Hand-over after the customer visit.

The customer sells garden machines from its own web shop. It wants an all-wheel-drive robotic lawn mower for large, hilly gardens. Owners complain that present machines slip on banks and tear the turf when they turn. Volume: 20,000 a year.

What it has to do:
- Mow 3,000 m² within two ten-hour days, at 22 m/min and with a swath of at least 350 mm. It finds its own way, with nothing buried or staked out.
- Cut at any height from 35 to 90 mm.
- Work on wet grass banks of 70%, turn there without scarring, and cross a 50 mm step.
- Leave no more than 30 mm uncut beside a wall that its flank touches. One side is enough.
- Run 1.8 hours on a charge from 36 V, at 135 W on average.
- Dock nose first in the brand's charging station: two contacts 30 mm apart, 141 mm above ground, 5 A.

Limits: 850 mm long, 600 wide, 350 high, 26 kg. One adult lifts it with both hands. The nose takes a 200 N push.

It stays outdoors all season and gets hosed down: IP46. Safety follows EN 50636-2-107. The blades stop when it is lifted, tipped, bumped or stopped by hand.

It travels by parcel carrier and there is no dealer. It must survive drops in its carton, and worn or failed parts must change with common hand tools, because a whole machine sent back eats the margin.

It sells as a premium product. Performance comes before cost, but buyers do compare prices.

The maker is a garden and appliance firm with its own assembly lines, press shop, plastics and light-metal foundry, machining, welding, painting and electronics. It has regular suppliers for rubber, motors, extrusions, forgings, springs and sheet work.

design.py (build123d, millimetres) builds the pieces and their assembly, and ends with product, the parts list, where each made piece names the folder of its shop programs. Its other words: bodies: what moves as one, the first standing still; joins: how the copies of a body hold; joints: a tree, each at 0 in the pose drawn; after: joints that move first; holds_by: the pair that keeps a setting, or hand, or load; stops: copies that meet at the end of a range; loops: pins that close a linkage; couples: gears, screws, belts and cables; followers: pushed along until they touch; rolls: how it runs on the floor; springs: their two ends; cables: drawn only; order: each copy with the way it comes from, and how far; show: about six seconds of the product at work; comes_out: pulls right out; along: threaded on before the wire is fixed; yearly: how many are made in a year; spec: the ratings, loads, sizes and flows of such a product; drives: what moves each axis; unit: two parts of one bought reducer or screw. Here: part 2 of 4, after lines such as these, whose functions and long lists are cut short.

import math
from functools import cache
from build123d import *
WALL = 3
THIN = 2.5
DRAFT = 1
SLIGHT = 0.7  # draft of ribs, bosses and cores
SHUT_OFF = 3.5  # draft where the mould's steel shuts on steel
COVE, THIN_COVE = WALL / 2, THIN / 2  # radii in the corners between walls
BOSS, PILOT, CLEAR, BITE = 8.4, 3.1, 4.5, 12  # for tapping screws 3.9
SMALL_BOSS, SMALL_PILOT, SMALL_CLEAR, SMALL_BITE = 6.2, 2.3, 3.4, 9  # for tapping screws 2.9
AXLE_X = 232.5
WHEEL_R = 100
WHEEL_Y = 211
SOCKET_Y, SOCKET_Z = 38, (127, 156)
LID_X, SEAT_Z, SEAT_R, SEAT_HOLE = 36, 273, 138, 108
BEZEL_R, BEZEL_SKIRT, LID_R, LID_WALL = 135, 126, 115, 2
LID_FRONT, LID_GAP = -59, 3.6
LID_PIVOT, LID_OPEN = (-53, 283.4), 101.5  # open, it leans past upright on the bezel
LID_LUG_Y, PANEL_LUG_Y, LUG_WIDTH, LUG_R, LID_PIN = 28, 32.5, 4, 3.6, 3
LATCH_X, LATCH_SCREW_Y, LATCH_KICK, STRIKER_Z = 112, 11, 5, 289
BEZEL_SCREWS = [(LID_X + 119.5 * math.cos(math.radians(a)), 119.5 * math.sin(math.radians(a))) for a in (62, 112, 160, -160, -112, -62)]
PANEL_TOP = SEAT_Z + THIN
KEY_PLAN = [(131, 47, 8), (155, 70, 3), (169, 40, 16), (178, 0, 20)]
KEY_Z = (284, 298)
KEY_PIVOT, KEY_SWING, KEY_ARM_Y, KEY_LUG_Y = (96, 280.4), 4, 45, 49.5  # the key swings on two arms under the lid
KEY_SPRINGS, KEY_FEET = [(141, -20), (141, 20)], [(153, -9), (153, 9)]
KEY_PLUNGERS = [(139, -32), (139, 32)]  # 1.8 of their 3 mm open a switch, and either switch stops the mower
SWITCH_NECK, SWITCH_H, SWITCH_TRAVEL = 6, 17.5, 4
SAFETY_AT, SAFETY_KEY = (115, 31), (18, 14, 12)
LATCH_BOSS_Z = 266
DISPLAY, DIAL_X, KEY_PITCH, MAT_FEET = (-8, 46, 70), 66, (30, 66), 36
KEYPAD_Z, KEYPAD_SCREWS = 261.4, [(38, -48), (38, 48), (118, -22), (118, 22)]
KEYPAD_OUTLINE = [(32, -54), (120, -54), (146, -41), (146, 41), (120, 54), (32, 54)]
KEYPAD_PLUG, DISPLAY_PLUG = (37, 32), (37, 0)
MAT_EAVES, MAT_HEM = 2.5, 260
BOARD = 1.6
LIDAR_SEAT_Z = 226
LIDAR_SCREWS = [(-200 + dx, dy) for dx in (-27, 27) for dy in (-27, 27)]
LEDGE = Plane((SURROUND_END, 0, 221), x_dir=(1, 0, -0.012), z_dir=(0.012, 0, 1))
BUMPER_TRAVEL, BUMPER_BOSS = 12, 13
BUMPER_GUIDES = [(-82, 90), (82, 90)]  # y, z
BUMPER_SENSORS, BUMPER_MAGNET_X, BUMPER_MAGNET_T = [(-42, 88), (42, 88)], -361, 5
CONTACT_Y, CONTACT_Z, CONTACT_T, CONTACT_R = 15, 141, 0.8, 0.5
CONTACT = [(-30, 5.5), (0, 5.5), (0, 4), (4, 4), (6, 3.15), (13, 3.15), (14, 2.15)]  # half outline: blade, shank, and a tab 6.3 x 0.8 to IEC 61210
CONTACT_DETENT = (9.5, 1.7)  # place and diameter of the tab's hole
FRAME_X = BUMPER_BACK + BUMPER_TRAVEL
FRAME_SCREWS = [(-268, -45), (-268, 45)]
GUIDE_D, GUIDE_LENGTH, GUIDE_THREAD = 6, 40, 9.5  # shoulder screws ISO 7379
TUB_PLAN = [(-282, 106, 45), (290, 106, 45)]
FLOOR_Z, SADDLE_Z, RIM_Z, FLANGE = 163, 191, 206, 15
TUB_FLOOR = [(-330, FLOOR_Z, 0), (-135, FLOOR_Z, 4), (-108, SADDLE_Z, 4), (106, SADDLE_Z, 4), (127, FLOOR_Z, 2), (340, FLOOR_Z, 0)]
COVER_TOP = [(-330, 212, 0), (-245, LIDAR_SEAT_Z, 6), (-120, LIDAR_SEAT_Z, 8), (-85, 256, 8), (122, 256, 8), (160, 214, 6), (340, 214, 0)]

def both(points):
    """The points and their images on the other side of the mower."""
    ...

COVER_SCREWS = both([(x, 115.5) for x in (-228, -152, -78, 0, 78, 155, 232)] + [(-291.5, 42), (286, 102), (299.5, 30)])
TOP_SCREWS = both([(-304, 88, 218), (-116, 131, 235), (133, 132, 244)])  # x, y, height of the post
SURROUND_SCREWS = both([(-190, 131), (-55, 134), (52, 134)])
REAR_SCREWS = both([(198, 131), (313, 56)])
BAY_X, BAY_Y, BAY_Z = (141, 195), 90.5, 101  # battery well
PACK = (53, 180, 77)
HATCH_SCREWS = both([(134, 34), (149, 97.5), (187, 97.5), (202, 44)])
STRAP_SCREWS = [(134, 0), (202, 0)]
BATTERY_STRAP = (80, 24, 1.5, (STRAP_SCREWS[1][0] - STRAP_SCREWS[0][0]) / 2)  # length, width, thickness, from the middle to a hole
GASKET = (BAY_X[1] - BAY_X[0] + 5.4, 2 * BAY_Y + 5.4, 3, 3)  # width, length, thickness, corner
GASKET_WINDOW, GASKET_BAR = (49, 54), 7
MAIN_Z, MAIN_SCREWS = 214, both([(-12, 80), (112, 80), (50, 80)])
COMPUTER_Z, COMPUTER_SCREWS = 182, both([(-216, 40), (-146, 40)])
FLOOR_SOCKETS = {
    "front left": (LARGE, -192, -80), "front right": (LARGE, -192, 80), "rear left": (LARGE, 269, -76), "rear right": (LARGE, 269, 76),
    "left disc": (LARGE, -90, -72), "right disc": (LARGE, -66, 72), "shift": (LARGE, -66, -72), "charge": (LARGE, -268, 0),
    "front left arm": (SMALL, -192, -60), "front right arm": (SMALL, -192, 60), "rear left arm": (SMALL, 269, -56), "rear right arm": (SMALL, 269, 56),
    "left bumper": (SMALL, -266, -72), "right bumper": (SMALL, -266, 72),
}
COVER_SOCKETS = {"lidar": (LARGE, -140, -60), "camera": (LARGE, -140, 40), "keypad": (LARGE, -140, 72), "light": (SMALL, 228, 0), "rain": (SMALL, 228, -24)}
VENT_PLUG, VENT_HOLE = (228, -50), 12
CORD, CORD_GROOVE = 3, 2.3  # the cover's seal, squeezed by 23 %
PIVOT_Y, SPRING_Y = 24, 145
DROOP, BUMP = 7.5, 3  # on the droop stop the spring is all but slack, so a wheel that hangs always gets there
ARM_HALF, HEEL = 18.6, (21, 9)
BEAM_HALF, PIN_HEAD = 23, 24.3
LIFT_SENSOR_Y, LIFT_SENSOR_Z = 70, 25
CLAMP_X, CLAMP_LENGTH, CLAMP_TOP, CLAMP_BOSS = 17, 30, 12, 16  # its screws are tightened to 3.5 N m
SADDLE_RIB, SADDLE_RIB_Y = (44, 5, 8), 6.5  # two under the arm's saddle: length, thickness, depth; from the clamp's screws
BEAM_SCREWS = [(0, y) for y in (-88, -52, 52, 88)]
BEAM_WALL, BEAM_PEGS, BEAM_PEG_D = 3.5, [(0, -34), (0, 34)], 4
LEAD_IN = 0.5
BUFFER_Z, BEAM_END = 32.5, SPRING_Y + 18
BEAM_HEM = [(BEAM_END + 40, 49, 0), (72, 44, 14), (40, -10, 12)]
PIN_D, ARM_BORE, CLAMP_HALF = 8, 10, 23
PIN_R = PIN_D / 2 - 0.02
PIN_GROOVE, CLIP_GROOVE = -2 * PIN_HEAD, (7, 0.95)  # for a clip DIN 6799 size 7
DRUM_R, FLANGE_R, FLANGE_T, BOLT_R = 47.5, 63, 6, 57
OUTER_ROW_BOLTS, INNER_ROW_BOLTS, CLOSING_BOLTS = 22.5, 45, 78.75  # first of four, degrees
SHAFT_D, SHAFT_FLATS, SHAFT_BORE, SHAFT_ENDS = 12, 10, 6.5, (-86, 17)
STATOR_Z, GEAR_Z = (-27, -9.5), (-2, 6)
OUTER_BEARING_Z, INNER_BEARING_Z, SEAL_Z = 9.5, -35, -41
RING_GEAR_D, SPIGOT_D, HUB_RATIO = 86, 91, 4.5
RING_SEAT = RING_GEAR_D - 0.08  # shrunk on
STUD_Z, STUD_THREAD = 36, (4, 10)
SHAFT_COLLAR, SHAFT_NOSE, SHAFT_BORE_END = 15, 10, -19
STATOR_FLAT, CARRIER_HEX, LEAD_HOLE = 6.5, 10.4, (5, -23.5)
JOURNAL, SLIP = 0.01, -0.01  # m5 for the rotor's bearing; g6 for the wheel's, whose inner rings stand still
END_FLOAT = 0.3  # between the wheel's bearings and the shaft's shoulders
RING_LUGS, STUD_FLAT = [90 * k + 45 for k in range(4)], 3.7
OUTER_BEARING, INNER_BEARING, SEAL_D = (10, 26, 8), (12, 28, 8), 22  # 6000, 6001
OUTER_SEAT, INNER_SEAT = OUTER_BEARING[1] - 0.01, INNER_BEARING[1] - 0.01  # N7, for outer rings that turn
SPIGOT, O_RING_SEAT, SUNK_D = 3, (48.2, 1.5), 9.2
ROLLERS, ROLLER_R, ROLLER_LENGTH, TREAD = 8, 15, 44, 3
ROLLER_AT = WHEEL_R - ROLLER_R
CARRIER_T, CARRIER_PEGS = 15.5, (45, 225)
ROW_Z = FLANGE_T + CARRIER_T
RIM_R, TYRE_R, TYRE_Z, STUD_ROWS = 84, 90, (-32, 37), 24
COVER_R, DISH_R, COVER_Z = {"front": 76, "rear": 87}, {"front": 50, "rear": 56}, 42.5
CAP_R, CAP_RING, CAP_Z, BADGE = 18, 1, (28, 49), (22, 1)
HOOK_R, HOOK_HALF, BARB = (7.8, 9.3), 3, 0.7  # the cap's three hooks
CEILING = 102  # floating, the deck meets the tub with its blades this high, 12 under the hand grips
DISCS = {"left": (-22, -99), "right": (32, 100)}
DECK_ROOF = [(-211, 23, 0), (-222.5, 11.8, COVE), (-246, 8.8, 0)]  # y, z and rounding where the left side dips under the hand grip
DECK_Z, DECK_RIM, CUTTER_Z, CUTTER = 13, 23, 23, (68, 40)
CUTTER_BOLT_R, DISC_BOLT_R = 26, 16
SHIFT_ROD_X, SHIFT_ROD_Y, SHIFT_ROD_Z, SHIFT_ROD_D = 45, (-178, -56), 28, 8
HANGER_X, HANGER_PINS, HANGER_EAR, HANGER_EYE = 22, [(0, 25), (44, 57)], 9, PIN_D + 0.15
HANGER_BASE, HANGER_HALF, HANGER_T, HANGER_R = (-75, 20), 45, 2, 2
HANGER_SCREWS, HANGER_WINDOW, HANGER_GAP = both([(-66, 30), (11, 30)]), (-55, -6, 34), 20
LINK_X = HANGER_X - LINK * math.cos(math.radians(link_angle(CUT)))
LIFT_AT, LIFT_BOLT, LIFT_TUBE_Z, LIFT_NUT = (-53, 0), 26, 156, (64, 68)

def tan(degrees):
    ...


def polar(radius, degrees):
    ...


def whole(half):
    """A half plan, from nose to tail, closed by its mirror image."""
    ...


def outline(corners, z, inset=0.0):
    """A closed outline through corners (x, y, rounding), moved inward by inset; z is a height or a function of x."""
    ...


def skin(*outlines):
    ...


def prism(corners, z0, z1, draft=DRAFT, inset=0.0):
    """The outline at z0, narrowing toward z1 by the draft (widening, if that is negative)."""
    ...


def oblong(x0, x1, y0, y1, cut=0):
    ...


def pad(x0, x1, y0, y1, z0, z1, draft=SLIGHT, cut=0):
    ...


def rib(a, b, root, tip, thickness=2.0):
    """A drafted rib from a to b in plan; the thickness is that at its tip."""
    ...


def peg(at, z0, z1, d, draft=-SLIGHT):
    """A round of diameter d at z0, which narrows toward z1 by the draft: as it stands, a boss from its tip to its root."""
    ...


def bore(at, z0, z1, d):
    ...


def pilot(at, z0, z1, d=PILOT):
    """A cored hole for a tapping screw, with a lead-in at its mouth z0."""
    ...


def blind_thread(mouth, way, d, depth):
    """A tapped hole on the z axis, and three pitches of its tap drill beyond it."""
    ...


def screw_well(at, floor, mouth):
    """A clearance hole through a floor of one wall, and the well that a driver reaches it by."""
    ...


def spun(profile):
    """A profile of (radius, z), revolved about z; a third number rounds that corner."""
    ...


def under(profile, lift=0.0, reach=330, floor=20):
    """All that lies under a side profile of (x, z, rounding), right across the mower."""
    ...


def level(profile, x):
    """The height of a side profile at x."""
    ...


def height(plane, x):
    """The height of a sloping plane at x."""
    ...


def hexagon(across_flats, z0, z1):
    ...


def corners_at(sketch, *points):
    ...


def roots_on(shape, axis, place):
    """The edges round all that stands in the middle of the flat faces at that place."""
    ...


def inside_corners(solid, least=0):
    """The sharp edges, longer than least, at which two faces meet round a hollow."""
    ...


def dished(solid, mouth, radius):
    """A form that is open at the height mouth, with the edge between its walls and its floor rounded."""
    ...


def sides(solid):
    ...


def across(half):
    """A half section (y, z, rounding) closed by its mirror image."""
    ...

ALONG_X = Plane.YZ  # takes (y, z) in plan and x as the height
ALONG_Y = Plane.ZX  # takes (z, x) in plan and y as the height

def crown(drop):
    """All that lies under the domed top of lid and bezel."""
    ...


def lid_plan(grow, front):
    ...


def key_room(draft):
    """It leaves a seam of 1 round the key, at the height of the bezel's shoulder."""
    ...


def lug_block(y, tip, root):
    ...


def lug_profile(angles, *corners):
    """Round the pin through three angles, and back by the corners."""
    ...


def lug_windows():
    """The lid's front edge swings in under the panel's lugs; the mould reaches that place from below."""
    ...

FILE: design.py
def panel_lug_profile():
    foot = PANEL_TOP - LID_PIVOT[1]
    return lug_profile((60, 130, 199), (-1.1, foot), (-1, foot - 5), (19, foot - 5), (19, foot))


def make_lid():
    x, z = LID_PIVOT
    with BuildPart() as lid:
        add(crown(0))
        add(crown(LID_WALL), mode=Mode.SUBTRACT)
        add(lid_plan(0, LID_FRONT), mode=Mode.INTERSECT)
        add(key_room(DRAFT), mode=Mode.SUBTRACT)
        # hinge lugs, feet that rest on the panel, and the seat of the latch's striker
        add([lug_block(side * LID_LUG_Y, z - LUG_R - 0.5, 295) & lug_profile((182, 240, 295), (19, 6.5), (19, 11), (-4, 11)) & crown(1) for side in (-1, 1)])
        add(ALONG_Y * bore((z, x), -35, 35, LID_PIN + 0.2), mode=Mode.SUBTRACT)
        add([peg((LATCH_X, y), PANEL_TOP + 6, 300, 3) & crown(1) for y in (-55, 55)] + [peg((LATCH_X, 0), STRIKER_Z, 300, 13) & crown(1)])
    return lid.part


def latch_screws():
    return both([(LATCH_X, LATCH_SCREW_Y)])


def safety_pad(grow, z0, z1, draft):
    (x, y), (length, width, _) = SAFETY_AT, SAFETY_KEY
    return pad(x - length / 2 - grow, x + length / 2 + grow, y - width / 2 - grow, y + width / 2 + grow, z0, z1, draft, 3 + grow)


def make_control_panel():
    (x, z), (key_x, key_z) = LID_PIVOT, KEY_PIVOT
    with BuildPart() as panel:
        with BuildSketch(Plane.XY.offset(SEAT_Z)):
            with Locations((LID_X, 0)):
                Circle(BEZEL_SKIRT - 2.5)
            with Locations(*BEZEL_SCREWS):
                Circle(SMALL_CLEAR / 2, mode=Mode.SUBTRACT)
            with Locations((DIAL_X, 0)):
                Circle(4, mode=Mode.SUBTRACT)
                with GridLocations(*KEY_PITCH, 2, 2):
                    RectangleRounded(14.6, 14.6, 3.3, mode=Mode.SUBTRACT)
            with Locations((DISPLAY[0] + 14, 0)):
                Rectangle(5, 24, mode=Mode.SUBTRACT)  # the display is bonded over it, all round
            with Locations(*KEY_PLUNGERS):
                Circle(SWITCH_NECK / 2 + 0.3, mode=Mode.SUBTRACT)
        extrude(amount=THIN)
        add([rib((LID_X - half, side * y), (LID_X + half, side * y), PANEL_TOP - 0.5, PANEL_TOP + 1.5, 1.6) for side in (-1, 1) for y, half in ((64, 66), (72, 66), (80, 64), (88, 56), (96, 44))])
        # lugs for the lid and for the stop key
        add([lug_block(side * PANEL_LUG_Y, z + LUG_R + 0.5, PANEL_TOP - 0.5) & panel_lug_profile() for side in (-1, 1)])
        add(sides(pad(key_x - 5, key_x + 5, KEY_LUG_Y - LUG_WIDTH / 2, KEY_LUG_Y + LUG_WIDTH / 2, PANEL_TOP - 0.5, key_z + LUG_R, SLIGHT, 1)))
        add([ALONG_Y * bore((z, x), -36, 36, LID_PIN + 0.05), ALONG_Y * bore((key_z, key_x), -55, 55, LID_PIN + 0.05), *lug_windows()], mode=Mode.SUBTRACT)
        # a dam under the dial, the safety key's socket, and seats for the key's springs
        add(Pos(DIAL_X, 0, PANEL_TOP) * spun([(7, -0.5), (8.8, -0.5), (8.7, 4), (7.1, 4)]))
        add(safety_pad(2, PANEL_TOP - 0.5, PANEL_TOP + 5, DRAFT) - safety_pad(0.2, PANEL_TOP, PANEL_TOP + 6, -DRAFT))
        add([Pos(*p, PANEL_TOP) * spun([(1.8, -0.5), (3.5, -0.5), (3.3, 2.5), (1.9, 2.5)]) for p in KEY_SPRINGS])
        add([peg((LATCH_X, y), PANEL_TOP + 6, PANEL_TOP - 0.5, 3.6) for y in (-55, 55)] + [peg(p, LATCH_BOSS_Z, SEAT_Z + 0.5, SMALL_BOSS) for p in latch_screws()])
        add([pilot(p, PANEL_TOP, LATCH_BOSS_Z + 1.2, SMALL_PILOT) for p in latch_screws()], mode=Mode.SUBTRACT)
        add([peg(p, KEYPAD_Z + BOARD, SEAT_Z + 0.5, SMALL_BOSS) for p in KEYPAD_SCREWS])
        add([pilot(p, KEYPAD_Z + BOARD, KEYPAD_Z + BOARD + SMALL_BITE + 1, SMALL_PILOT) for p in KEYPAD_SCREWS], mode=Mode.SUBTRACT)
    return panel.part


def make_safety_key():
    """Its magnet closes a reed switch under the panel; with the key out, the mower has no supply."""
    (x, y), (length, _, tall) = SAFETY_AT, SAFETY_KEY
    with BuildPart() as key:
        add(safety_pad(0, PANEL_TOP, PANEL_TOP + 5.5, DRAFT))
        add(safety_pad(-1.8, PANEL_TOP, PANEL_TOP + 3.3, DRAFT), mode=Mode.SUBTRACT)
        add([peg(SAFETY_AT, PANEL_TOP, PANEL_TOP + 4, 8.2), rib((x - length / 2 + 2, y), (x + length / 2 - 2, y), PANEL_TOP + 5, PANEL_TOP + tall)])
        add(peg(SAFETY_AT, PANEL_TOP + 3.3, PANEL_TOP - 1, 6.1), mode=Mode.SUBTRACT)
    return key.part


def key_form(inset):
    low, top = KEY_Z
    slope = lambda down: lambda x: top - down - inset - (x - KEY_PLAN[0][0]) * tan(3)
    return skin(outline(whole(KEY_PLAN), low - inset, inset), outline(whole(KEY_PLAN), slope(1.5), inset + 0.3), outline(whole(KEY_PLAN), slope(0), inset + 1.8))


def make_stop_key():
    (x, z), low, swing = KEY_PIVOT, KEY_Z[0], math.radians(KEY_SWING)
    landing = lambda at: z + (PANEL_TOP - z + (at - x) * math.sin(swing)) / math.cos(swing)  # what lies this high meets the panel at full swing
    arm_end = KEY_PLAN[0][0] + 12
    hem = [(x - 11, PANEL_TOP, 0), (x - 7, PANEL_TOP, 0), (x - 3, z - LUG_R, 0), (x + 4, z - LUG_R, 0), (arm_end + 1, landing(arm_end) + 0.5, 0)]
    with BuildPart() as room:
        add(prism(whole([(x, y, max(cut, 7)) for x, y, cut in KEY_PLAN]), low - 2, KEY_Z[1], DRAFT, 2.2))
        split(bisect_by=Plane((KEY_PLAN[0][0], 0, KEY_Z[1] - 2.2), z_dir=(tan(3), 0, 1)), keep=Keep.BOTTOM)
        fillet(room.faces().sort_by(Axis.Z)[-1].edges(), THIN_COVE)
    with BuildPart() as key:
        add(key_form(0))
        add(room.part, mode=Mode.SUBTRACT)
        add(Pos(LID_X, 0) * spun([(131, 279), (132.6, 279), (132.8, 295), (130.8, 295)]) & pad(150, 180, -38, 38, 296, 278, DRAFT))
        fillet(inside_corners(key.part, 30), 1)
        # two arms, whose heels stop the key's return
        add(sides(pad(x - 10, arm_end, KEY_ARM_Y - LUG_WIDTH / 2, KEY_ARM_Y + LUG_WIDTH / 2, low, PANEL_TOP - 1) - under(hem)))
        add([web & key_form(1) for web in sides(rib((KEY_PLAN[0][0], KEY_ARM_Y), (arm_end, KEY_ARM_Y), 297, low, LUG_WIDTH))])
        add(ALONG_Y * bore((z, x), -50, 50, LID_PIN + 0.2), mode=Mode.SUBTRACT)
        # spring pegs, stop feet and switch plungers
        add([peg(p, 288, 296, 6.4) for p in KEY_SPRINGS] + [peg(p, KEYPAD_Z + BOARD + SWITCH_H + 0.3, 296, 3.8) for p in KEY_PLUNGERS] + [peg(p, landing(p[0] + 1.8), 295.5, 3.6) for p in KEY_FEET])
        add([peg(p, 287, 295, 3.4, DRAFT) for p in KEY_SPRINGS], mode=Mode.SUBTRACT)
    return key.part


def mat_plan():
    return [(x, y, 1) for x, y in KEYPAD_OUTLINE]


def mat_notches():
    """For the two leads."""
    return [pad(x - 10, x - 4, y - 6, y + 6, MAT_HEM - 1, 268.5, 3) for x, y in (KEYPAD_PLUG, DISPLAY_PLUG)]


def make_key_mat():
    """Four keys on a hood, which sheds the rain past the keypad board and grips all that passes through it."""
    under_side = SEAT_Z - 1
    with BuildPart() as mat:
        add(prism(mat_plan(), MAT_HEM, SEAT_Z, DRAFT, -MAT_EAVES))
        add(prism(mat_plan(), MAT_HEM, under_side, DRAFT, 1.5 - MAT_EAVES), mode=Mode.SUBTRACT)
        add(mat_notches(), mode=Mode.SUBTRACT)
        with BuildSketch(Plane.XY.offset(SEAT_Z)):
            with Locations((DIAL_X, 0)), GridLocations(*KEY_PITCH, 2, 2):
                RectangleRounded(14, 14, 3)
        extrude(amount=4.5, taper=2)
        with Locations((DIAL_X, 0, under_side)), GridLocations(*KEY_PITCH, 2, 2):
            Cone(2.8, 3, 3.8, align=(Align.CENTER, Align.CENTER, Align.MAX))
        with Locations((DIAL_X, 0, under_side)), GridLocations(MAT_FEET, MAT_FEET, 2, 2):
            Cone(2.5, 3, under_side - KEYPAD_Z - BOARD, align=(Align.CENTER, Align.CENTER, Align.MAX))  # feet, which stand on the board
        tight = [(p, SMALL_BOSS) for p in KEYPAD_SCREWS + latch_screws()] + [(p, SWITCH_NECK - 0.2) for p in KEY_PLUNGERS] + [((DIAL_X, 0), 7)]
        add([bore(p, under_side - 1, SEAT_Z + 1, d) for p, d in tight], mode=Mode.SUBTRACT)
    return mat.part


def make_dial():
    with BuildPart() as dial:
        with BuildSketch(Plane.XZ) as section:
            roots = [(16.8, 10), (5, 10)]
            Polygon((0, 12), (17.5, 12), (18.8, 10.7), (19, 0), (17, 0), *roots, (4.9, 0.5), (0, 0.5), align=None)
            fillet(corners_at(section, *roots), 1)
        revolve()
        with PolarLocations(19.3, 30):
            Cone(0.7, 1.1, 12, align=(Align.CENTER, Align.CENTER, Align.MIN), mode=Mode.SUBTRACT)
        # a drafted way in, then a straight land that grips the encoder's flatted 6 mm shaft
        add([peg((0, 0), 0, 6.7, 6.16, 0.55) & pad(-4, 4, -4, 1.58, 0, 6.7, 0.55), d_shaft(5.92, 4.42, 6.7, 9.5)], mode=Mode.SUBTRACT)
    return dial.part


def d_shaft(d, over_flat, z0, z1):
    return bore((0, 0), z0, z1, d) & pad(-d, d, -d, over_flat - d / 2, z0, z1, 0)


# ---------------------------------------------------------------- wheels, each along its own z, which points outward


def bolts(first):
    return [polar(BOLT_R, first + 90 * k) for k in range(4)]


def make_roller_core():
    """A spool, cored from both ends."""
    half, r = ROLLER_LENGTH / 2, ROLLER_R - TREAD
    side = [(2.12, 0), (2.34, half - 0.5), (2.8, half), (4.2, half), (4.5, 1.2), (r - 2.8, 1.2), (r - 3.6 + 1.3, half), (r - 1, half), (r, 0)]
    with BuildPart() as core:
        with BuildSketch(Plane.XZ):
            Polygon(*side, *[(x, -z) for x, z in side[-2:0:-1]], align=None)
        revolve()
    return core.part


def make_roller_tread():
    half, r = ROLLER_LENGTH / 2, ROLLER_R - TREAD
    end = math.sqrt(WHEEL_R**2 - (half - 1) ** 2) - ROLLER_AT
    with BuildPart() as tread:
        with BuildSketch(Plane.XZ):
            with BuildLine():
                ThreePointArc((end, 1 - half), (ROLLER_R, 0), (end, half - 1))
                Polyline((end, half - 1), (end - 0.8, half), (r - 1, half), (r, 0), (r - 1, -half), (end - 0.8, -half), (end, 1 - half))
            make_face()
            with Locations(*[(math.sqrt(WHEEL_R**2 - z**2) - ROLLER_AT, z) for z in (-15, -9, -3, 3, 9, 15)]):
                RegularPolygon(1, 4, mode=Mode.SUBTRACT)
        revolve()
    return tread.part


def roller_place(k):
    return Rot(0, 0, k * 360 / ROLLERS) * Pos(ROLLER_AT, 0, 0) * Rot(90, 0, 0)


def carrier_post(inset):
    """The wedge between two rollers."""
    pitch, face = 180 / ROLLERS, ROLLER_LENGTH / 2 + 0.4 + inset
    corner = lambda r, back: Vector(r, face + back).rotate(Axis.Z, -pitch)
    plan = lambda r, back: [(p.X, side * p.Y, 0) for p, side in ((corner(64, back), -1), (corner(r - inset, back), -1), (corner(r - inset, back), 1), (corner(64, back), 1))]
    return Rot(0, 0, pitch) * skin(outline(plan(ROLLER_AT + 8, 0), -inset), outline(plan(ROLLER_AT + 1, 0.3), 9.5 - inset))


def make_roller_carrier():
    """Half a row: two, face to face, trap eight pins."""
    inner, outer = DRUM_R + 0.3, ROLLER_AT - ROLLER_R - 1.5
    turns = [Rot(0, 0, k * 360 / ROLLERS) for k in range(ROLLERS)]
    pegs, holes = ([polar(BOLT_R, side * angle) for angle in CARRIER_PEGS] for side in (1, -1))
    channel = spun([(inner + THIN, -1), (outer - THIN, -1), (outer - THIN - 0.3, CARRIER_T - THIN, THIN_COVE), (inner + THIN + 0.3, CARRIER_T - THIN, THIN_COVE)])
    with BuildPart() as pocket:
        add(carrier_post(THIN) - peg((0, 0), -5, 15, 2 * outer + 1, -DRAFT))
        fillet(pocket.edges() - pocket.faces().sort_by(Axis.Z)[0].edges(), 1)
    with BuildPart() as carrier:
        with BuildSketch(Plane.XZ):
            Polygon((inner, 0), (outer, 0), (outer - 0.3, CARRIER_T - 2), (outer - 2, CARRIER_T), (inner + 0.3, CARRIER_T), align=None)
        revolve()
        add([turn * carrier_post(0) for turn in turns])
        add([channel, *[turn * pocket.part for turn in turns]], mode=Mode.SUBTRACT)
        add([peg(p, 0, CARRIER_T - 1, 11.5) for p in bolts(OUTER_ROW_BOLTS) + bolts(-OUTER_ROW_BOLTS)])
        add([s for p in bolts(OUTER_ROW_BOLTS) + bolts(-OUTER_ROW_BOLTS) for s in (peg(p, 4, CARRIER_T + 1, 7.8), peg(p, -1, 5, CLEAR))], mode=Mode.SUBTRACT)
        add([roller_place(k) * bore((0, 0), -30.3, 30.3, 4) for k in range(ROLLERS)], mode=Mode.SUBTRACT)
        # two pegs, and two holes for those of the other half
        add([peg(p, 0, CARRIER_T - 1, 8) for p in pegs + holes] + [Pos(*p) * spun([(0, 0), (2.04, 0), (2.04, -2.5), (1.6, -3), (0, -3)]) for p in pegs])
        add([peg(p, 3 if p in holes else 2, CARRIER_T + 1, 4.4) for p in pegs + holes] + [bore(p, 0, 3, 4) for p in holes], mode=Mode.SUBTRACT)
    return carrier.part


def make_rim():
    z0, z1 = TYRE_Z
    web = FLANGE_T
    with BuildPart() as rim:
        with BuildSketch(Plane.XZ) as section:
            Polygon((DRUM_R + 0.3, web), (RIM_R - 3.2, web), (RIM_R - 2.6, z0 - 2), (RIM_R + 2.5, z0 - 2), (RIM_R + 2.5, z0), (RIM_R + 0.8, z0), (RIM_R, z1), (RIM_R - 2.2, z1),
                    (RIM_R - 2.8, web + 3.5), (DRUM_R + 2.9, web + 3.5), (DRUM_R + 2.7, web + 14), (DRUM_R + 0.5, web + 14), align=None)
            fillet(corners_at(section, (RIM_R, web), (RIM_R, web + 3.5), (DRUM_R + 3, web + 3.5)), 1.75)
        revolve()
        add([rib(polar(DRUM_R + 2, 45 * k), polar(RIM_R - 1.8, 45 * k), web + 2, web + 13, 1.8) for k in range(8)])
        add([rib(polar(RIM_R - 1, 30 * k + 7.5), polar(RIM_R + 1.8, 30 * k + 7.5), z0 - 1, z1 - 6, 2) for k in range(12)])
        add([peg(p, 0, 12, CLEAR) for p in bolts(OUTER_ROW_BOLTS)], mode=Mode.SUBTRACT)
    return rim.part

def make_tyre():
    z0, z1 = TYRE_Z
    middle, pitch = (z0 + z1) / 2, 19
    stud = lambda z: ALONG_X * skin(outline(oblong(-6.3, 6.3, z - 5.1, z + 5.1), TYRE_R - 1), outline(oblong(-2.4, 2.4, z - 2.6, z + 2.6), WHEEL_R))
    with BuildPart() as tyre:
        with BuildSketch(Plane.XZ):
            Polygon((RIM_R + 0.8, z0), (TYRE_R - 1, z0), (TYRE_R, z0 + 0.5), (TYRE_R, z1 - 0.5), (TYRE_R - 1, z1), (RIM_R, z1), align=None)
        revolve()
        add([Rot(0, 0, row * 360 / STUD_ROWS) * stud(middle + k * pitch) for row in range(STUD_ROWS) for k in ((-1.5, -0.5, 0.5, 1.5) if row % 2 else (-1, 0, 1))])
        add([rib(polar(RIM_R - 1, 30 * k + 7.5), polar(RIM_R + 1.8, 30 * k + 7.5), z0 - 1, z1 - 6, 2) for k in range(12)], mode=Mode.SUBTRACT)  # keyed to the rim
    return tyre.part


def wheel_cover(end):
    r, dish, foot = COVER_R[end], DISH_R[end], CAP_Z[0]
    with BuildPart() as cover:
        with BuildSketch(Plane.XZ) as section:
            rim, hub_top, hub_foot = (r - 3.5, COVER_Z - THIN - 0.5), (11.2, STUD_Z), (13.9, foot)
            Polygon((CLEAR / 2, STUD_Z), hub_top, (11.5, foot - THIN), (23.5, foot - THIN), (dish + 1, rim[1]), rim, (r - 3.3, ROW_Z + CARRIER_T + 0.3), (r, ROW_Z + CARRIER_T + 0.3),
                    (r - 0.05, COVER_Z - 2), (r - 2, COVER_Z), (r - 4, COVER_Z), (r - 4.5, COVER_Z - 0.6), (dish + 3, COVER_Z - 0.6), (dish + 2.5, COVER_Z), (dish, COVER_Z), (22.5, foot), hub_foot, (13.6, STUD_Z + THIN), (CLEAR / 2, STUD_Z + THIN), align=None)
            fillet(corners_at(section, rim, hub_foot), THIN_COVE)
            fillet(corners_at(section, hub_top), 1)
        revolve()
        # three bands of slots, and three sunk sectors in the dish
        step = 3.6
        add([Rot(0, 0, 120 * band + (k - 6.5) * step) * pad(r - 18, r - 6, -1.2, 1.2, COVER_Z - THIN - 0.8, COVER_Z + 1, -2) for band in range(3) for k in range(14)], mode=Mode.SUBTRACT)
        sector = spun([(24.5, foot - 0.1), (dish - 1.5, COVER_Z - 1.9), (dish - 1.5, COVER_Z + 1), (24.5, COVER_Z + 1)]) & prism([(0, 0, 0), (*polar(80, -28), 0), (*polar(80, 28), 0)], 20, 50, -2)
        add([Rot(0, 0, 120 * band + 60) * sector for band in range(3)], mode=Mode.SUBTRACT)
        # a socket for the stud's flats, and slots for the cap's hooks
        add(peg((0, 0), STUD_Z - 4, STUD_Z, 12.6))
        add(peg((0, 0), STUD_Z, STUD_Z - 5, 9.4, -2) & pad(-6, 6, -STUD_FLAT - 0.15, STUD_FLAT + 0.15, STUD_Z, STUD_Z - 5, -1.5), mode=Mode.SUBTRACT)
        slot = (bore((0, 0), STUD_Z, STUD_Z + WALL, 2 * HOOK_R[1] + 0.4) - bore((0, 0), 0, 50, 2 * HOOK_R[0] - 1.8)) & pad(0, 15, -HOOK_HALF - 0.3, HOOK_HALF + 0.3, 0, 50, 0)
        add([Rot(0, 0, 120 * k) * slot for k in range(3)], mode=Mode.SUBTRACT)
    return cover.part


def make_front_wheel_cover():
    return wheel_cover("front")


def make_rear_wheel_cover():
    return wheel_cover("rear")


def cap_windows():
    """Under the badge: the mould reaches through them to the back of each barb."""
    r, top = HOOK_R[1], CAP_Z[1] + 1
    lean, outer = (top - STUD_Z) * tan(SHUT_OFF), r + BARB + 0.1
    window = spun([(r, STUD_Z + 0.05), (r + BARB, STUD_Z - 0.4), (outer, STUD_Z - 0.4), (outer + lean, top), (r - lean, top)]) & pad(5, 15, -HOOK_HALF - 0.2, HOOK_HALF + 0.2, STUD_Z - 1, top, -SHUT_OFF)
    return [Rot(0, 0, 120 * k) * window for k in range(3)]


def make_hub_cap():
    foot, top = CAP_Z
    with BuildPart() as cap:
        with BuildSketch(Plane.XZ) as section:
            shoulder = [(CAP_R - 2.6, top - 6), (12, top - 2.8)]
            Polygon((0, top - 0.8), (11.2, top - 0.8), (11.3, top), (13.5, top), (CAP_R - 0.6, top - 5), (CAP_R - 0.1, foot + 2.5), (CAP_R + CAP_RING - 0.1, foot + 2.5), (CAP_R + CAP_RING, foot), (CAP_R - 2, foot), *shoulder, (0, top - 2.8), align=None)
            fillet(corners_at(section, *shoulder), 2)
        revolve()
        with Locations((0, 0, foot + 3)), PolarLocations(CAP_R + 0.2, 30, 6):
            Cone(0.8, 1.4, top - foot, align=(Align.CENTER, Align.CENTER, Align.MIN), mode=Mode.SUBTRACT)
        # hooks, whose ramps let go when the cap is prised off
        (back, front), root = HOOK_R, top - 2
        hook = spun([(back - 2, root), (back - 2, top - 2.8), (back - 0.5, top - 2.8, 1), (back + 0.2, STUD_Z - 3), (front - 0.3, STUD_Z - 3), (front + BARB, STUD_Z - 0.7), (front + BARB, STUD_Z - 0.4), (front, STUD_Z + 0.05), (front, root)])
        add([Rot(0, 0, 120 * k) * (hook & pad(5, 15, -HOOK_HALF, HOOK_HALF, root, STUD_Z - 4, SLIGHT)) for k in range(3)])
        add(cap_windows(), mode=Mode.SUBTRACT)
    return cap.part


def make_cap_badge():
    with BuildPart() as badge:
        Cylinder(BADGE[0] / 2, BADGE[1], align=(Align.CENTER, Align.CENTER, Align.MIN))
    return badge.part


# ---------------------------------------------------------------- hub motors


def make_hub_shaft():
    inner, outer = SHAFT_ENDS
    r, collar, nose, way, clamp = (SHAFT_D + JOURNAL) / 2, SHAFT_COLLAR / 2, (SHAFT_NOSE + SLIP) / 2, SHAFT_BORE / 2, SPRING_Y - WHEEL_Y
    stem, shoulder = (SHAFT_D + SLIP) / 2, STATOR_Z[0] + END_FLOAT
    with BuildPart() as shaft:
        with BuildSketch(Plane.XZ):
            Polygon((way, inner), (stem - 0.5, inner), (stem, inner + 0.5), (stem, shoulder), (collar, shoulder), (collar, STATOR_Z[1]), (r, STATOR_Z[1]), (r, OUTER_BEARING_Z), (nose, OUTER_BEARING_Z),
                    (nose, outer - 0.5), (nose - 0.5, outer), (0, outer), (0, SHAFT_BORE_END), (way, SHAFT_BORE_END - 0.6 * way), align=None)
        revolve()
        with Locations(*[(0, side * (SHAFT_FLATS / 2 + 2), clamp) for side in (-1, 1)]):
            Box(20, 4, CLAMP_LENGTH, mode=Mode.SUBTRACT)
        add(pad(-10, 10, STATOR_FLAT, 10, *STATOR_Z, 0), mode=Mode.SUBTRACT)
        add(bore((0, 0), GEAR_Z[1] + 0.5, OUTER_BEARING_Z, SHAFT_COLLAR) - hexagon(CARRIER_HEX, 0, outer), mode=Mode.SUBTRACT)  # takes the gearbox's reaction
        add(ALONG_Y * bore((LEAD_HOLE[1], 0), 0, 10, LEAD_HOLE[0]), mode=Mode.SUBTRACT)
    return shaft.part


def hub_shell_profile():
    z, seat, spigot, ring = OUTER_BEARING_Z, OUTER_SEAT / 2, SPIGOT_D / 2 - 0.03, RING_SEAT / 2
    floor = z + OUTER_BEARING[2]
    return [
        (0, floor + 1), (seat - 2, floor + 1), (seat - 1.9, floor), (seat, floor), (seat, z + 0.5), (seat + 0.5, z), (seat + 3.3, z), (seat + 3.8, floor + 1), (ring - 2, floor + 1), (ring - 1, floor),
        (ring - 0.5, GEAR_Z[1]), (ring, GEAR_Z[1]), (ring, 0.5 - SPIGOT), (ring + 0.5, -SPIGOT), (spigot - 0.5, -SPIGOT), (spigot, 0.5 - SPIGOT), (spigot, 0), (FLANGE_R, 0), (FLANGE_R - 0.3, FLANGE_T),
        (DRUM_R, FLANGE_T), (DRUM_R - 0.5, floor + 2), (DRUM_R - 2.5, floor + 4), (5, floor + 4), (4.5, STUD_Z), (0, STUD_Z),
    ]


def hub_shell_keys():
    """Notches for the ring gear's lugs, and flats on the stud for the wheel cover."""
    notch, flat = pad(RING_SEAT / 2 - 1, SPIGOT_D / 2 + 1, -3.05, 3.05, -0.4, -SPIGOT - 1, -1.5), pad(STUD_FLAT + 0.1, 8, -5, 5, STUD_Z - 4.5, STUD_Z + 1, -1.5)
    return [Rot(0, 0, turn) * notch for turn in RING_LUGS] + [flat, Rot(0, 0, 180) * flat]


def make_hub_shell():
    with BuildPart() as shell:
        with BuildSketch(Plane.XZ):
            Polygon(*hub_shell_profile(), align=None)
        revolve()
        add([bore(p, -1, FLANGE_T + 1, 4) for p in bolts(OUTER_ROW_BOLTS) + bolts(CLOSING_BOLTS)] + [blind_thread(STUD_Z, -1, *STUD_THREAD), *hub_shell_keys()], mode=Mode.SUBTRACT)
    return shell.part


def hub_cover_profile():
    z, seat, seal, mouth, (groove, depth) = INNER_BEARING_Z, INNER_SEAT / 2, SEAL_D / 2, SPIGOT_D / 2, O_RING_SEAT
    top, step = z + INNER_BEARING[2], -SPIGOT - 0.5
    return [
        (seal + 0.5, SEAL_Z), (seal + 3.5, SEAL_Z), (seal + 3.7, z - 3), (seat + 3.5, z - 2), (seat + 3.7, z + 2), (DRUM_R - 2.8, z + 2), (DRUM_R - 0.8, z + 4), (DRUM_R, -FLANGE_T), (FLANGE_R - 0.3, -FLANGE_T),
        (FLANGE_R, 0), (groove, 0), (groove, -depth), (mouth, -depth), (mouth, step), (mouth - 1.3, step), (mouth - 2.3, z + 6), (mouth - 3.3, z + 5), (seat + 3.5, z + 5), (seat + 3.3, top),
        (seat + 0.5, top), (seat, top - 0.5), (seat, z), (seal + 1, z), (seal + 1, z - 1), (seal, z - 1), (seal, SEAL_Z + 0.5),
    ]


def make_hub_cover():
    countersink = spun([(0, -1), (SUNK_D / 2, -1), (SUNK_D / 2, 0), (CLEAR / 2, (SUNK_D - CLEAR) / 2), (CLEAR / 2, FLANGE_T + 1), (0, FLANGE_T + 1)])
    with BuildPart() as cover:
        with BuildSketch(Plane.XZ):
            Polygon(*hub_cover_profile(), align=None)
        revolve()
        add([bore(p, -FLANGE_T - 1, 1, 4) for p in bolts(INNER_ROW_BOLTS)] + [Pos(*p, -FLANGE_T) * countersink for p in bolts(CLOSING_BOLTS)], mode=Mode.SUBTRACT)
    return cover.part


def make_stator():
    low, high = STATOR_Z[0] + 0.5, STATOR_Z[1] - 0.5
    with BuildPart() as stator:
        with BuildSketch(Plane.XZ):
            Polygon((0, low), (11, low), (11, low + 5.5), (19, low + 5.5), (20, low + 1.5), (32, low + 1.5), (33, low + 3.5), (35, low + 3.5), (35, high - 2), (33, high - 2), (32, high), (20, high), (19, high - 2), (11, high - 2), (11, high), (0, high), align=None)
        revolve()
        with Locations((0, 0, low + 10)), PolarLocations(31, 12, 15):
            Box(10, 2, 24, mode=Mode.SUBTRACT)
        add([d_shaft(SHAFT_COLLAR - 0.03, SHAFT_COLLAR / 2 + STATOR_FLAT - 0.01, low, high), pad(-3, 3, 0, 14, low, low + 5.5, 0)], mode=Mode.SUBTRACT)
    return stator.part


def sun_flats():
    return sides(pad(-6, 6, 9.5, 12, GEAR_Z[0] - 2.4, GEAR_Z[0] - 0.5, 0))


def make_rotor():
    top = GEAR_Z[0] - 0.5
    with BuildPart() as rotor:
        with BuildSketch(Plane.XZ):
            Polygon((35.5, -24), (42, -24), (42, top - 3), (14, top - 3), (14, top), (10.495, top), (10.495, STATOR_Z[1]), (14, STATOR_Z[1]), (14, top - 6), (38.5, top - 6), (38.5, -11), (35.5, -11), align=None)
        revolve()
        add(sun_flats())
    return rotor.part


def make_sun_gear():
    with BuildPart() as sun:
        add(spun([(6.3, GEAR_Z[0] - 2.3), (10.5, GEAR_Z[0] - 2.3), (10.5, GEAR_Z[0] - 0.5), (9, GEAR_Z[0] - 0.5), (9, GEAR_Z[1]), (6.3, GEAR_Z[1])]))
        add(sun_flats(), mode=Mode.SUBTRACT)
    return sun.part


def make_ring_gear():
    pitch = 9 * HUB_RATIO
    with BuildPart() as gear:
        add(spun([(10, GEAR_Z[0]), (RING_GEAR_D / 2, GEAR_Z[0]), (RING_GEAR_D / 2, GEAR_Z[1]), (pitch, GEAR_Z[1]), (pitch, GEAR_Z[0] + 0.8), (10, GEAR_Z[0] + 0.8)]))
        add([Rot(0, 0, turn) * pad(RING_GEAR_D / 2 - 1, SPIGOT_D / 2 - 0.3, -3, 3, -SPIGOT - 0.3, -0.45, 0) for turn in RING_LUGS])
    return gear.part


def make_planet_carrier():
    orbit = 9 * (HUB_RATIO + 1) / 2
    with BuildPart() as carrier:
        add([bore((0, 0), GEAR_Z[1] + 0.5, OUTER_BEARING_Z - 0.5, 62), bore((0, 0), GEAR_Z[1] + 0.5, OUTER_BEARING_Z, 14.5)])
        add([s for k in range(3) for s in (bore(polar(orbit, 120 * k), GEAR_Z[0] + 1.2, GEAR_Z[1], 2 * (orbit - 9.2)), bore(polar(orbit, 120 * k), 0, GEAR_Z[1] + 1, 7))])
        add(hexagon(CARRIER_HEX - 0.03, 0, 12), mode=Mode.SUBTRACT)
    return carrier.part


# ---------------------------------------------------------------- suspension


ARM_SADDLE = [SPRING_Y - PIVOT_Y + side * (CLAMP_LENGTH / 2 - 0.2) for side in (-1, 1)]
ARM_FACE, BEAM_FACE = ARM_HALF - HEEL[1] * tan(1.5), BEAM_HALF + (FLOOR_Z - WHEEL_R) * tan(DRAFT)  # at the pin


def arm_plan(half):
    return [*half, *[(-x, y, cut) for x, y, cut in reversed(half)]]


def arm_channel():
    y0, y1 = ARM_SADDLE
    hollow = arm_plan([(13, 4 - HEEL[0], 2), (13, 28, 10), (12.5, 58, 10), (12.5, 86, 8), (20, y0 + 3, 8), (20, y1 + 12, 0)])
    return [prism(hollow, HEEL[1] + 1, -7, 2.5), pad(-30, 30, y0 - 8, y1 + 15, SHAFT_FLATS / 2 - 0.5, 12, -20)]


def arm_casting():
    (y0, y1), seat, top, magnet = ARM_SADDLE, SPRING_Y - PIVOT_Y, SHAFT_FLATS / 2 - 0.5, (0, LIFT_SENSOR_Y - PIVOT_Y)
    with BuildPart() as arm:
        add(prism(arm_plan([(ARM_HALF, -HEEL[0], 3), (ARM_HALF, 28, 10), (16, 58, 10), (16, 86, 8), (23.5, y0 + 2, 8), (23.5, y1 + 3, 4)]), HEEL[1], -11, 1.5))
        add(arm_channel(), mode=Mode.SUBTRACT)
        # saddle for the shaft's flats, bosses for its clamp, and a magnet's seat
        add([pad(-9.5, 9.5, y0, y1, -8, top, 1.5, 1), peg(magnet, HEEL[1], -8, 10, -2)] + [peg((side * CLAMP_X, seat), top, -8, 9.4, -2) for side in (-1, 1)])
        add(pad(-SHAFT_D / 2 - 0.1, SHAFT_D / 2 + 0.1, y0 - 2, y1 + 2, -SHAFT_FLATS / 2, 12, -2), mode=Mode.SUBTRACT)
        # ribs that carry the clamp's pull across under the shaft, and cored leads for the drill in its bosses
        length, thickness, depth = SADDLE_RIB
        add([Pos(0, seat + side * SADDLE_RIB_Y) * pad(-length / 2, length / 2, -thickness / 2, thickness / 2, -11, -11 - depth, 2, 1.5) for side in (-1, 1)])
        add([peg((side * CLAMP_X, seat), top, -6, 3.7, 3) for side in (-1, 1)], mode=Mode.SUBTRACT)
        add([peg(magnet, HEEL[1] - 3, HEEL[1] + 1, 6.1, -2), peg(magnet, HEEL[1], -5, 4.6, 2)], mode=Mode.SUBTRACT)
    return arm.part


def lead_ins(at, half, d):
    """Chamfers at both mouths of a bore along x."""
    cone = lambda side: spun([(0, side * (half + 1)), (d / 2 + LEAD_IN + 1, side * (half + 1)), (0, side * (half - d / 2 - LEAD_IN))])
    return [ALONG_X * Pos(*at) * cone(side) for side in (-1, 1)]


def make_swing_arm():
    """About its pivot; y points outward."""
    with BuildPart() as arm:
        add(arm_casting())
        add([bore((side * CLAMP_X, SPRING_Y - PIVOT_Y), -12, 6, 5) for side in (-1, 1)] + [ALONG_X * bore((0, 0), -25, 25, ARM_BORE), *lead_ins((0, 0), ARM_FACE, ARM_BORE)], mode=Mode.SUBTRACT)
    return arm.part


def make_axle_clamp():
    """Presses the shaft's upper flat, and seats the spring."""
    low = SHAFT_FLATS / 2
    with BuildPart() as clamp:
        add(pad(-CLAMP_HALF, CLAMP_HALF, 0.2 - CLAMP_LENGTH / 2, CLAMP_LENGTH / 2 - 0.2, low, CLAMP_TOP, 2, 5))
        add(peg((0, 0), CLAMP_TOP, CLAMP_BOSS, 19, 5))
        add([peg((0, 0), low, CLAMP_BOSS - 4, 10, 5)] + [peg((side * CLAMP_X, 0), CLAMP_TOP, low, 5.5, -3) for side in (-1, 1)], mode=Mode.SUBTRACT)
    return clamp.part


def droop_stop():
    return HEEL[1] * math.cos(math.radians(DROOP)) + HEEL[0] * math.sin(math.radians(DROOP))


def axle_cups():
    """Hollow cones under the beam: place, height of the tip, diameter."""
    return [((0, 0), droop_stop(), 16)] + [((0, side * y), z, d) for side in (-1, 1) for y, z, d in ((SPRING_Y, BUFFER_Z, 17), (LIFT_SENSOR_Y, LIFT_SENSOR_Z, 13))]


def beam_hollow():
    return pad(4.2 - BEAM_HALF, BEAM_HALF - 4.2, 4.2 - BEAM_END, BEAM_END - 4.2, FLOOR_Z - WHEEL_R - BEAM_WALL, -13, -DRAFT, 4)


def beam_underside():
    return ALONG_X * prism(across(BEAM_HEM) + [(-BEAM_HEM[0][0], -60, 0), (BEAM_HEM[0][0], -60, 0)], -60, 60, 0)


def beam_casting():
    top = FLOOR_Z - WHEEL_R
    with BuildPart() as beam:
        add(pad(-BEAM_HALF, BEAM_HALF, -BEAM_END, BEAM_END, top, -12, -DRAFT, 8))
        add([beam_hollow(), beam_underside()], mode=Mode.SUBTRACT)
        add([peg(p, z, top - 1, d, -1.2) for p, z, d in axle_cups()])
        add([pad(-3, 3, y - 1.2, y + 1.2, LIFT_SENSOR_Z - 3, top - 1, -1.2) for side in (-1, 1) for y in (side * LIFT_SENSOR_Y - 6.5, side * LIFT_SENSOR_Y + 6.5)])  # keep the sensors from turning
        add([peg(p, z + (6.5 if d == 13 else BEAM_WALL), top + 1, d - 6.4, -1.4) for p, z, d in axle_cups()], mode=Mode.SUBTRACT)
        add([peg(p, top + 1, top - 5, 5.4, -3) for p in BEAM_SCREWS] + [peg(p, top, top - 5, BEAM_PEG_D + 0.15, -2) for p in BEAM_PEGS] + [peg((0, side * SPRING_Y), BUFFER_Z - 1, BUFFER_Z + 4, 4.8, -3) for side in (-1, 1)], mode=Mode.SUBTRACT)
    return beam.part


def make_axle_beam():
    """About the middle of the axle."""
    with BuildPart() as beam:
        add(beam_casting())
        for side in (-1, 1):
            add([bore((0, side * LIFT_SENSOR_Y), LIFT_SENSOR_Z - 1, LIFT_SENSOR_Z + 8, 3), ALONG_X * bore((side * PIVOT_Y, 0), -30, 30, PIN_D), *lead_ins((side * PIVOT_Y, 0), BEAM_FACE, PIN_D)], mode=Mode.SUBTRACT)
    return beam.part


def pin_profile(groove, neck=None):
    under_head = [(neck[0] / 2, 0), (neck[0] / 2, -neck[1]), (PIN_R, -neck[1])] if neck else [(PIN_R, 0)]
    return [(0, 3), (5.6, 3), (6, 2.6), (6, 0), *under_head, (PIN_R, groove - 3), (3.3, groove - 3.7), (0, groove - 3.7)]


def headed_pin(groove, neck=None):
    """From under its head."""
    with BuildPart() as pin:
        with BuildSketch(Plane.XZ):
            Polygon(*pin_profile(groove, neck), align=None)
            with Locations((CLIP_GROOVE[0] / 2, groove)):
                Rectangle(2, CLIP_GROOVE[1], align=(Align.MIN, Align.MAX), mode=Mode.SUBTRACT)
        revolve()
        if neck:
            with Locations((0, 0, -neck[1] / 2)), PolarLocations(PIN_R + 1, 4):
                Box(2, neck[0], neck[1], mode=Mode.SUBTRACT)
    return pin.part


def make_pivot_pin():
    return headed_pin(PIN_GROOVE)


# ---------------------------------------------------------------- chassis


@cache
def tub_form(inset):
    floor = [(x + math.copysign(inset / 2, x), z, cut) for x, z, cut in TUB_FLOOR]
    return dished(prism(whole(TUB_PLAN), RIM_Z + inset, 150, DRAFT, inset) - under(floor, inset), RIM_Z + inset, COVE if inset else WALL)


def beam_screws():
    return [(side * AXLE_X + x, y) for side in (-1, 1) for x, y in BEAM_SCREWS]


def hanger_screws():
    return [(LINK_X + HANGER_PINS[1][0] - x, y) for x, y in HANGER_SCREWS]


def lift_bolts():
    return [(LIFT_AT[0], LIFT_AT[1] + side * LIFT_BOLT) for side in (-1, 1)]


def ear(at):
    """Carries a post outside the tub's flange."""
    x, y = at[:2]
    end = min(max(x, TUB_PLAN[0][0] + 15), TUB_PLAN[1][0] - 5) if abs(y) < TUB_PLAN[0][1] else x
    return pad(min(x, end) - 9, max(x, end) + 9, *sorted((math.copysign(min(abs(y) - 9, 112), y), y + math.copysign(9, y))), RIM_Z, RIM_Z - 4, DRAFT, 5)


def battery_well():
    return pad(*BAY_X, -BAY_Y, BAY_Y, BAY_Z - 1, FLOOR_Z + WALL + 1, -SLIGHT, 3)


def tub_wells():
    """Open from below, for the body's screws."""
    return [screw_well((x, y), z, RIM_Z - 5) for x, y, z in TOP_SCREWS] + [screw_well(p, height(LEDGE, p[0]) - WALL, RIM_Z - 5) for p in REAR_SCREWS]


def make_tub():
    plan, inner = whole(TUB_PLAN), FLOOR_Z + WALL
    up_blind = [(p, FLOOR_Z, 4.8 * 0.8, 10) for p in beam_screws()] + [(p, FLOOR_Z, PILOT, BOSS) for p in FRAME_SCREWS] + [(p, SADDLE_Z, PILOT, BOSS) for p in hanger_screws()]
    posts = [(p, MAIN_Z) for p in MAIN_SCREWS] + [(p, COMPUTER_Z) for p in COMPUTER_SCREWS]
    floor = under(TUB_FLOOR, 1)
    stop_x, stop_z = HANGER_X + HANGER_PINS[1][0], CEILING + DECK_Z + WALL + HANGER_PINS[1][1] + HANGER_EAR
    with BuildPart() as room:
        add(tub_form(WALL))
        add([
            *[peg(p, z + 15.5, z, boss) for p, z, _, boss in up_blind],
            *[peg(p, BAY_Z + PACK[2], FLOOR_Z, BOSS) for p in STRAP_SCREWS],
            peg(LIFT_AT, SADDLE_Z + 9, SADDLE_Z, 43),
            *[rib((x, -110), (x, 110), FLOOR_Z, inner + 7) for x in (-AXLE_X, AXLE_X, -166)],
            *[rib((-104, y), (102, y), SADDLE_Z, SADDLE_Z + 9) for y in (-50, 52)],
            *[rib((x, -50), (x, 52), SADDLE_Z, SADDLE_Z + 11) for x in {x for x, _ in hanger_screws()}],  # carry the deck's hanger
        ], mode=Mode.SUBTRACT)
    with BuildPart() as tub:
        add([tub_form(0), prism(plan, RIM_Z, RIM_Z - 4, DRAFT, -FLANGE), pad(BAY_X[0] - WALL, BAY_X[1] + WALL, -BAY_Y - WALL, BAY_Y + WALL, BAY_Z, FLOOR_Z + 1, -SLIGHT, 6)])
        fillet(roots_on(tub, Axis.Z, RIM_Z - 4), COVE)
        fillet(roots_on(tub, Axis.Z, FLOOR_Z), WALL)
        add([ear(p) for p in TOP_SCREWS + SURROUND_SCREWS + REAR_SCREWS])
        add([
            *[peg(p, BAY_Z, FLOOR_Z + 1, 9.5) for p in HATCH_SCREWS],
            *[peg(p, RIM_Z - BITE - 1.5, RIM_Z - 1, BOSS) for p in COVER_SCREWS + SURROUND_SCREWS],
            *sides(rib((stop_x - 8, HANGER_HALF - 1), (stop_x + 8, HANGER_HALF - 1), SADDLE_Z + 1, stop_z, 2.6)),  # the deck's upper stop
            *[peg((side * AXLE_X + x, y), FLOOR_Z + 1, FLOOR_Z - 3, BEAM_PEG_D, 2) for side in (-1, 1) for x, y in BEAM_PEGS],
            *[peg((x, y), z, RIM_Z - 1, 13.5) for x, y, z in TOP_SCREWS],
            *[peg(p, 222, RIM_Z - 1, 13.5).split(LEDGE.offset(-WALL), Keep.BOTTOM) for p in REAR_SCREWS],
        ])
        add(room.part, mode=Mode.SUBTRACT)
        add([peg(p, z, FLOOR_Z, SMALL_BOSS) - floor for p, z in posts])
        add(rib((0, -20), (0, 20), SADDLE_Z + 1, MAIN_Z))  # backs the main board where plugs are pushed in
        add([
            prism(plan, RIM_Z - CORD_GROOVE, RIM_Z + 1, 0, -4.4) - prism(plan, RIM_Z - 3, RIM_Z + 2, 0, -0.6),  # groove for the seal
            battery_well(),
            *[bore(p, BAY_Z - 1, BAY_Z + 7.5, 5) for p in HATCH_SCREWS],
            *[peg(p, BAY_Z + 10, inner + 1, 5.2) for p in HATCH_SCREWS],
            *[pilot(p, RIM_Z, RIM_Z - BITE + 0.5) for p in COVER_SCREWS + SURROUND_SCREWS],
            *[pilot(p, z, z + 13.3, d) for p, z, d, _ in up_blind],
            *[pilot(p, z, z - 16, SMALL_PILOT) for p, z in posts],
            *[pilot(p, BAY_Z + PACK[2], inner - 1) for p in STRAP_SCREWS],
            *tub_wells(),
            Pos(*LIFT_AT, SADDLE_Z) * spun([(0, -1), (21.2, -1), (21.2, 1.5), (18.6, 1.5), (18.8, 10), (0, 10)]),
            *[bore(p, SADDLE_Z - 1, SADDLE_Z + 4, CLEAR) for p in lift_bolts()],
            *[bore(p, FLOOR_Z - 1, SADDLE_Z + 4, d + 0.3) for d, *p in FLOOR_SOCKETS.values()],
        ], mode=Mode.SUBTRACT)
    return tub.part


def cover_form(inset):
    roof, mouth = [(x - math.copysign(inset / 3, x) * (z > 230), z, cut) for x, z, cut in COVER_TOP], RIM_Z - inset / 3
    return dished(prism(whole(TUB_PLAN), mouth, 262, 2, inset) & under(roof, -inset), mouth, COVE if inset else WALL)


def make_inner_cover():
    with BuildPart() as room:
        add(cover_form(WALL))
        add([peg(p, LIDAR_SEAT_Z - BITE, LIDAR_SEAT_Z, BOSS) for p in LIDAR_SCREWS] + [rib((x, -110), (x, 110), 257, 246) for x in (-72, 20, 70)], mode=Mode.SUBTRACT)
    with BuildPart() as cover:
        add([cover_form(0), prism(whole(TUB_PLAN), RIM_Z, RIM_Z + WALL, DRAFT, -FLANGE)])
        fillet(roots_on(cover, Axis.Z, RIM_Z + WALL), COVE)
        add(room.part, mode=Mode.SUBTRACT)
        add([bore(p, RIM_Z - 1, RIM_Z + 4, CLEAR) for p in COVER_SCREWS] + [pilot(p, LIDAR_SEAT_Z, LIDAR_SEAT_Z - 10.6) for p in LIDAR_SCREWS], mode=Mode.SUBTRACT)
        add([bore(p, level(COVER_TOP, p[0]) - 4, 260, d + 0.3) for d, *p in COVER_SOCKETS.values()] + [bore(VENT_PLUG, RIM_Z, 260, VENT_HOLE)], mode=Mode.SUBTRACT)
    return cover.part


def make_cover_seal():
    with BuildPart() as seal:
        add(prism(whole(TUB_PLAN), RIM_Z - CORD_GROOVE, RIM_Z - CORD_GROOVE + CORD, 0, -3.7))
        add(prism(whole(TUB_PLAN), RIM_Z - 3, RIM_Z + 2, 0, -1.35), mode=Mode.SUBTRACT)
    return seal.part


def make_hatch():
    top, middle, end = BAY_Z - 2, sum(BAY_X) / 2, BAY_Y + 1
    with BuildPart() as hatch:
        add(prism(whole([(128, 42, 4), (137, 54, 4), (138, 104, 8), (200.5, 104, 8), (200.5, 56, 2), (207.5, 50, 3), (207.5, 38, 3), (200.5, 32, 2)]), top, top - WALL))
        add([rib((BAY_X[1] + 3.7, a), (BAY_X[1] + 3.7, b), top - 1, top + 1.6, 1.6) for a, b in ((-85, -52), (-36, 36), (52, 85))])  # keep the gasket in
        add([peg(p, BAY_Z, top - 1, 7.4, -2) for p in HATCH_SCREWS])
        add([rib((middle + x, -end), (middle + x, end), top - 1, top - 11) for x in (-26, 0, 26)] + [rib((BAY_X[0], y), (BAY_X[1], y), top - 1, top - 10.5) for y in (1.5 - end, -39, 39, end - 1.5)])
        add([peg(p, BAY_Z + 1, top - WALL - 1, CLEAR) for p in HATCH_SCREWS], mode=Mode.SUBTRACT)
    return hatch.part


def make_hatch_gasket():
    """Foam: a frame that seals the well's rim, and two bars that press the pack against its strap."""
    with BuildPart() as gasket:
        with BuildSketch():
            RectangleRounded(GASKET[0], GASKET[1], GASKET[3])
            with GridLocations(0, GASKET_WINDOW[1] + GASKET_BAR, 1, 3):
                RectangleRounded(*GASKET_WINDOW, GASKET[3], mode=Mode.SUBTRACT)
        extrude(amount=GASKET[2])
    return gasket.part


def strap(length, width, thickness, hole_x):
    with BuildPart() as plate:
        with BuildSketch():
            RectangleRounded(length, width, 2)
            with Locations((-hole_x, 0), (hole_x, 0)):
                Circle(CLEAR / 2, mode=Mode.SUBTRACT)
        extrude(amount=thickness)
    return plate.part


def make_battery_strap():
    return strap(*BATTERY_STRAP)

def make_nose_frame():
    """Carries the charging socket, the bumper's guides and its switches."""
    back, low, high = FRAME_X + WALL, *SOCKET_Z
    side_view = lambda *corners: Solid.extrude(Face(Wire.make_polygon([(x, -70, z) for x, z in corners])), (0, 140, 0))
    on_beam = lambda z: (-AXLE_X - BEAM_HALF - 0.3 - (FLOOR_Z - z) * tan(DRAFT), z)
    oval = lambda at, x, wide, tall: Wire([Edge.make_ellipse(wide / 2, tall / 2, Plane((*at, x)))])
    with BuildPart() as frame:
        add(ALONG_X * pad(-104, 104, 76, FLOOR_Z - 0.5, back, FRAME_X, DRAFT, 8))
        add(side_view((FRAME_X, FLOOR_Z), on_beam(FLOOR_Z), on_beam(FLOOR_Z - WALL), (FRAME_X, FLOOR_Z - WALL - 1)) & prism(whole([(FRAME_X - 1, 64, 0), (-255, 60, 0)]), 150, 170, 0))
        add(prism(whole([(-300, 22, 8), (-250, 27, 0)]), 150, 170, 0), mode=Mode.SUBTRACT)
        # struts, which take a knock on the bumper to the axle beam
        add([ALONG_X * rib((side * y, 78), (side * y, FLOOR_Z), back - 1, -255, 1.4) & side_view((back - 1, 82), on_beam(z), on_beam(FLOOR_Z - 2), (back - 1, FLOOR_Z - 2)) for side in (-1, 1) for y, z in ((34, 108), (57, 125))])
        add((ALONG_X * pad(-SOCKET_Y - 3, SOCKET_Y + 3, low - 3, high + 3, FRAME_X + 1, -376, SLIGHT, 4)).split(Plane((-373.3, 0, low), z_dir=(1, 0, -0.2)), Keep.TOP))
        add(ALONG_X * pad(-SOCKET_Y + 0.5, SOCKET_Y - 0.5, low + 0.5, high - 0.5, FRAME_X, -380, -SLIGHT, 2.5), mode=Mode.SUBTRACT)
        fillet(inside_corners(frame.part, 20), COVE)
        add([ALONG_X * peg(p, FRAME_X - BUMPER_BOSS, FRAME_X + 1, 11) for p in BUMPER_GUIDES] + [ALONG_X * peg(p, back + 7, back - 1, SMALL_BOSS) for p in BUMPER_SENSORS])
        add([ALONG_X * rib((y - 8, z + dz), (y + 8, z + dz), FRAME_X + 1, FRAME_X - 3, 1.6) for y, z in BUMPER_SENSORS for dz in (-6, 6)])  # keep the switches from turning
        # the guides flare sideways, so that a knock on one end turns the bumper without jamming it
        add([ALONG_X * skin(oval(p, back, GUIDE_D + 0.35, GUIDE_D + 0.2), oval(p, FRAME_X - BUMPER_BOSS, GUIDE_D + 1.7, GUIDE_D + 0.55)) for p in BUMPER_GUIDES], mode=Mode.SUBTRACT)
        add([ALONG_X * pilot(p, FRAME_X, back + 8, SMALL_PILOT) for p in BUMPER_SENSORS], mode=Mode.SUBTRACT)
        add([ALONG_X * bore((y + math.copysign(9, y), z), FRAME_X - 1, back + 1, 4) for y, z in BUMPER_SENSORS], mode=Mode.SUBTRACT)
        add([pad(FRAME_X - 1, back + 1, y - 4.05, y + 4.05, CONTACT_Z - 0.1, CONTACT_Z + CONTACT_T + 0.1, 0) for y in (-CONTACT_Y, CONTACT_Y)] + [bore(p, 155, 165, CLEAR) for p in FRAME_SCREWS], mode=Mode.SUBTRACT)
    return frame.part


def make_charge_contact():
    with BuildPart() as contact:
        with BuildSketch() as blank:
            Polygon(*[(x, -y) for x, y in CONTACT], *CONTACT[::-1], align=None)
            fillet(blank.vertices(), CONTACT_R)
            with Locations((CONTACT_DETENT[0], 0)):
                Circle(CONTACT_DETENT[1] / 2, mode=Mode.SUBTRACT)
        extrude(amount=CONTACT_T)
    return contact.part


# ---------------------------------------------------------------- cutting deck, with z from the blades


def cutter_bolts(at):
    return [(at[0] + x, at[1] + y) for x, y in (polar(CUTTER_BOLT_R, 45 + 90 * k) for k in range(4))]


def rod_strap_places():
    return [(DISCS["left"][0], y - math.copysign(2.5, y - DISCS["left"][1])) for y in SHIFT_ROD_Y]


def lengthwise(section):
    """A section (y, z, rounding), from one end of the deck to the other."""
    return ALONG_X * prism(section, -200, 200, 0)


def deck_shoulder(lower=0.0):
    """All that lies over the deck where it dips under the hand grip."""
    return lengthwise([(y, z - lower, cut) for y, z, cut in DECK_ROOF] + [(DECK_ROOF[-1][0], 40, 0), (DECK_ROOF[0][0], 40, 0)])
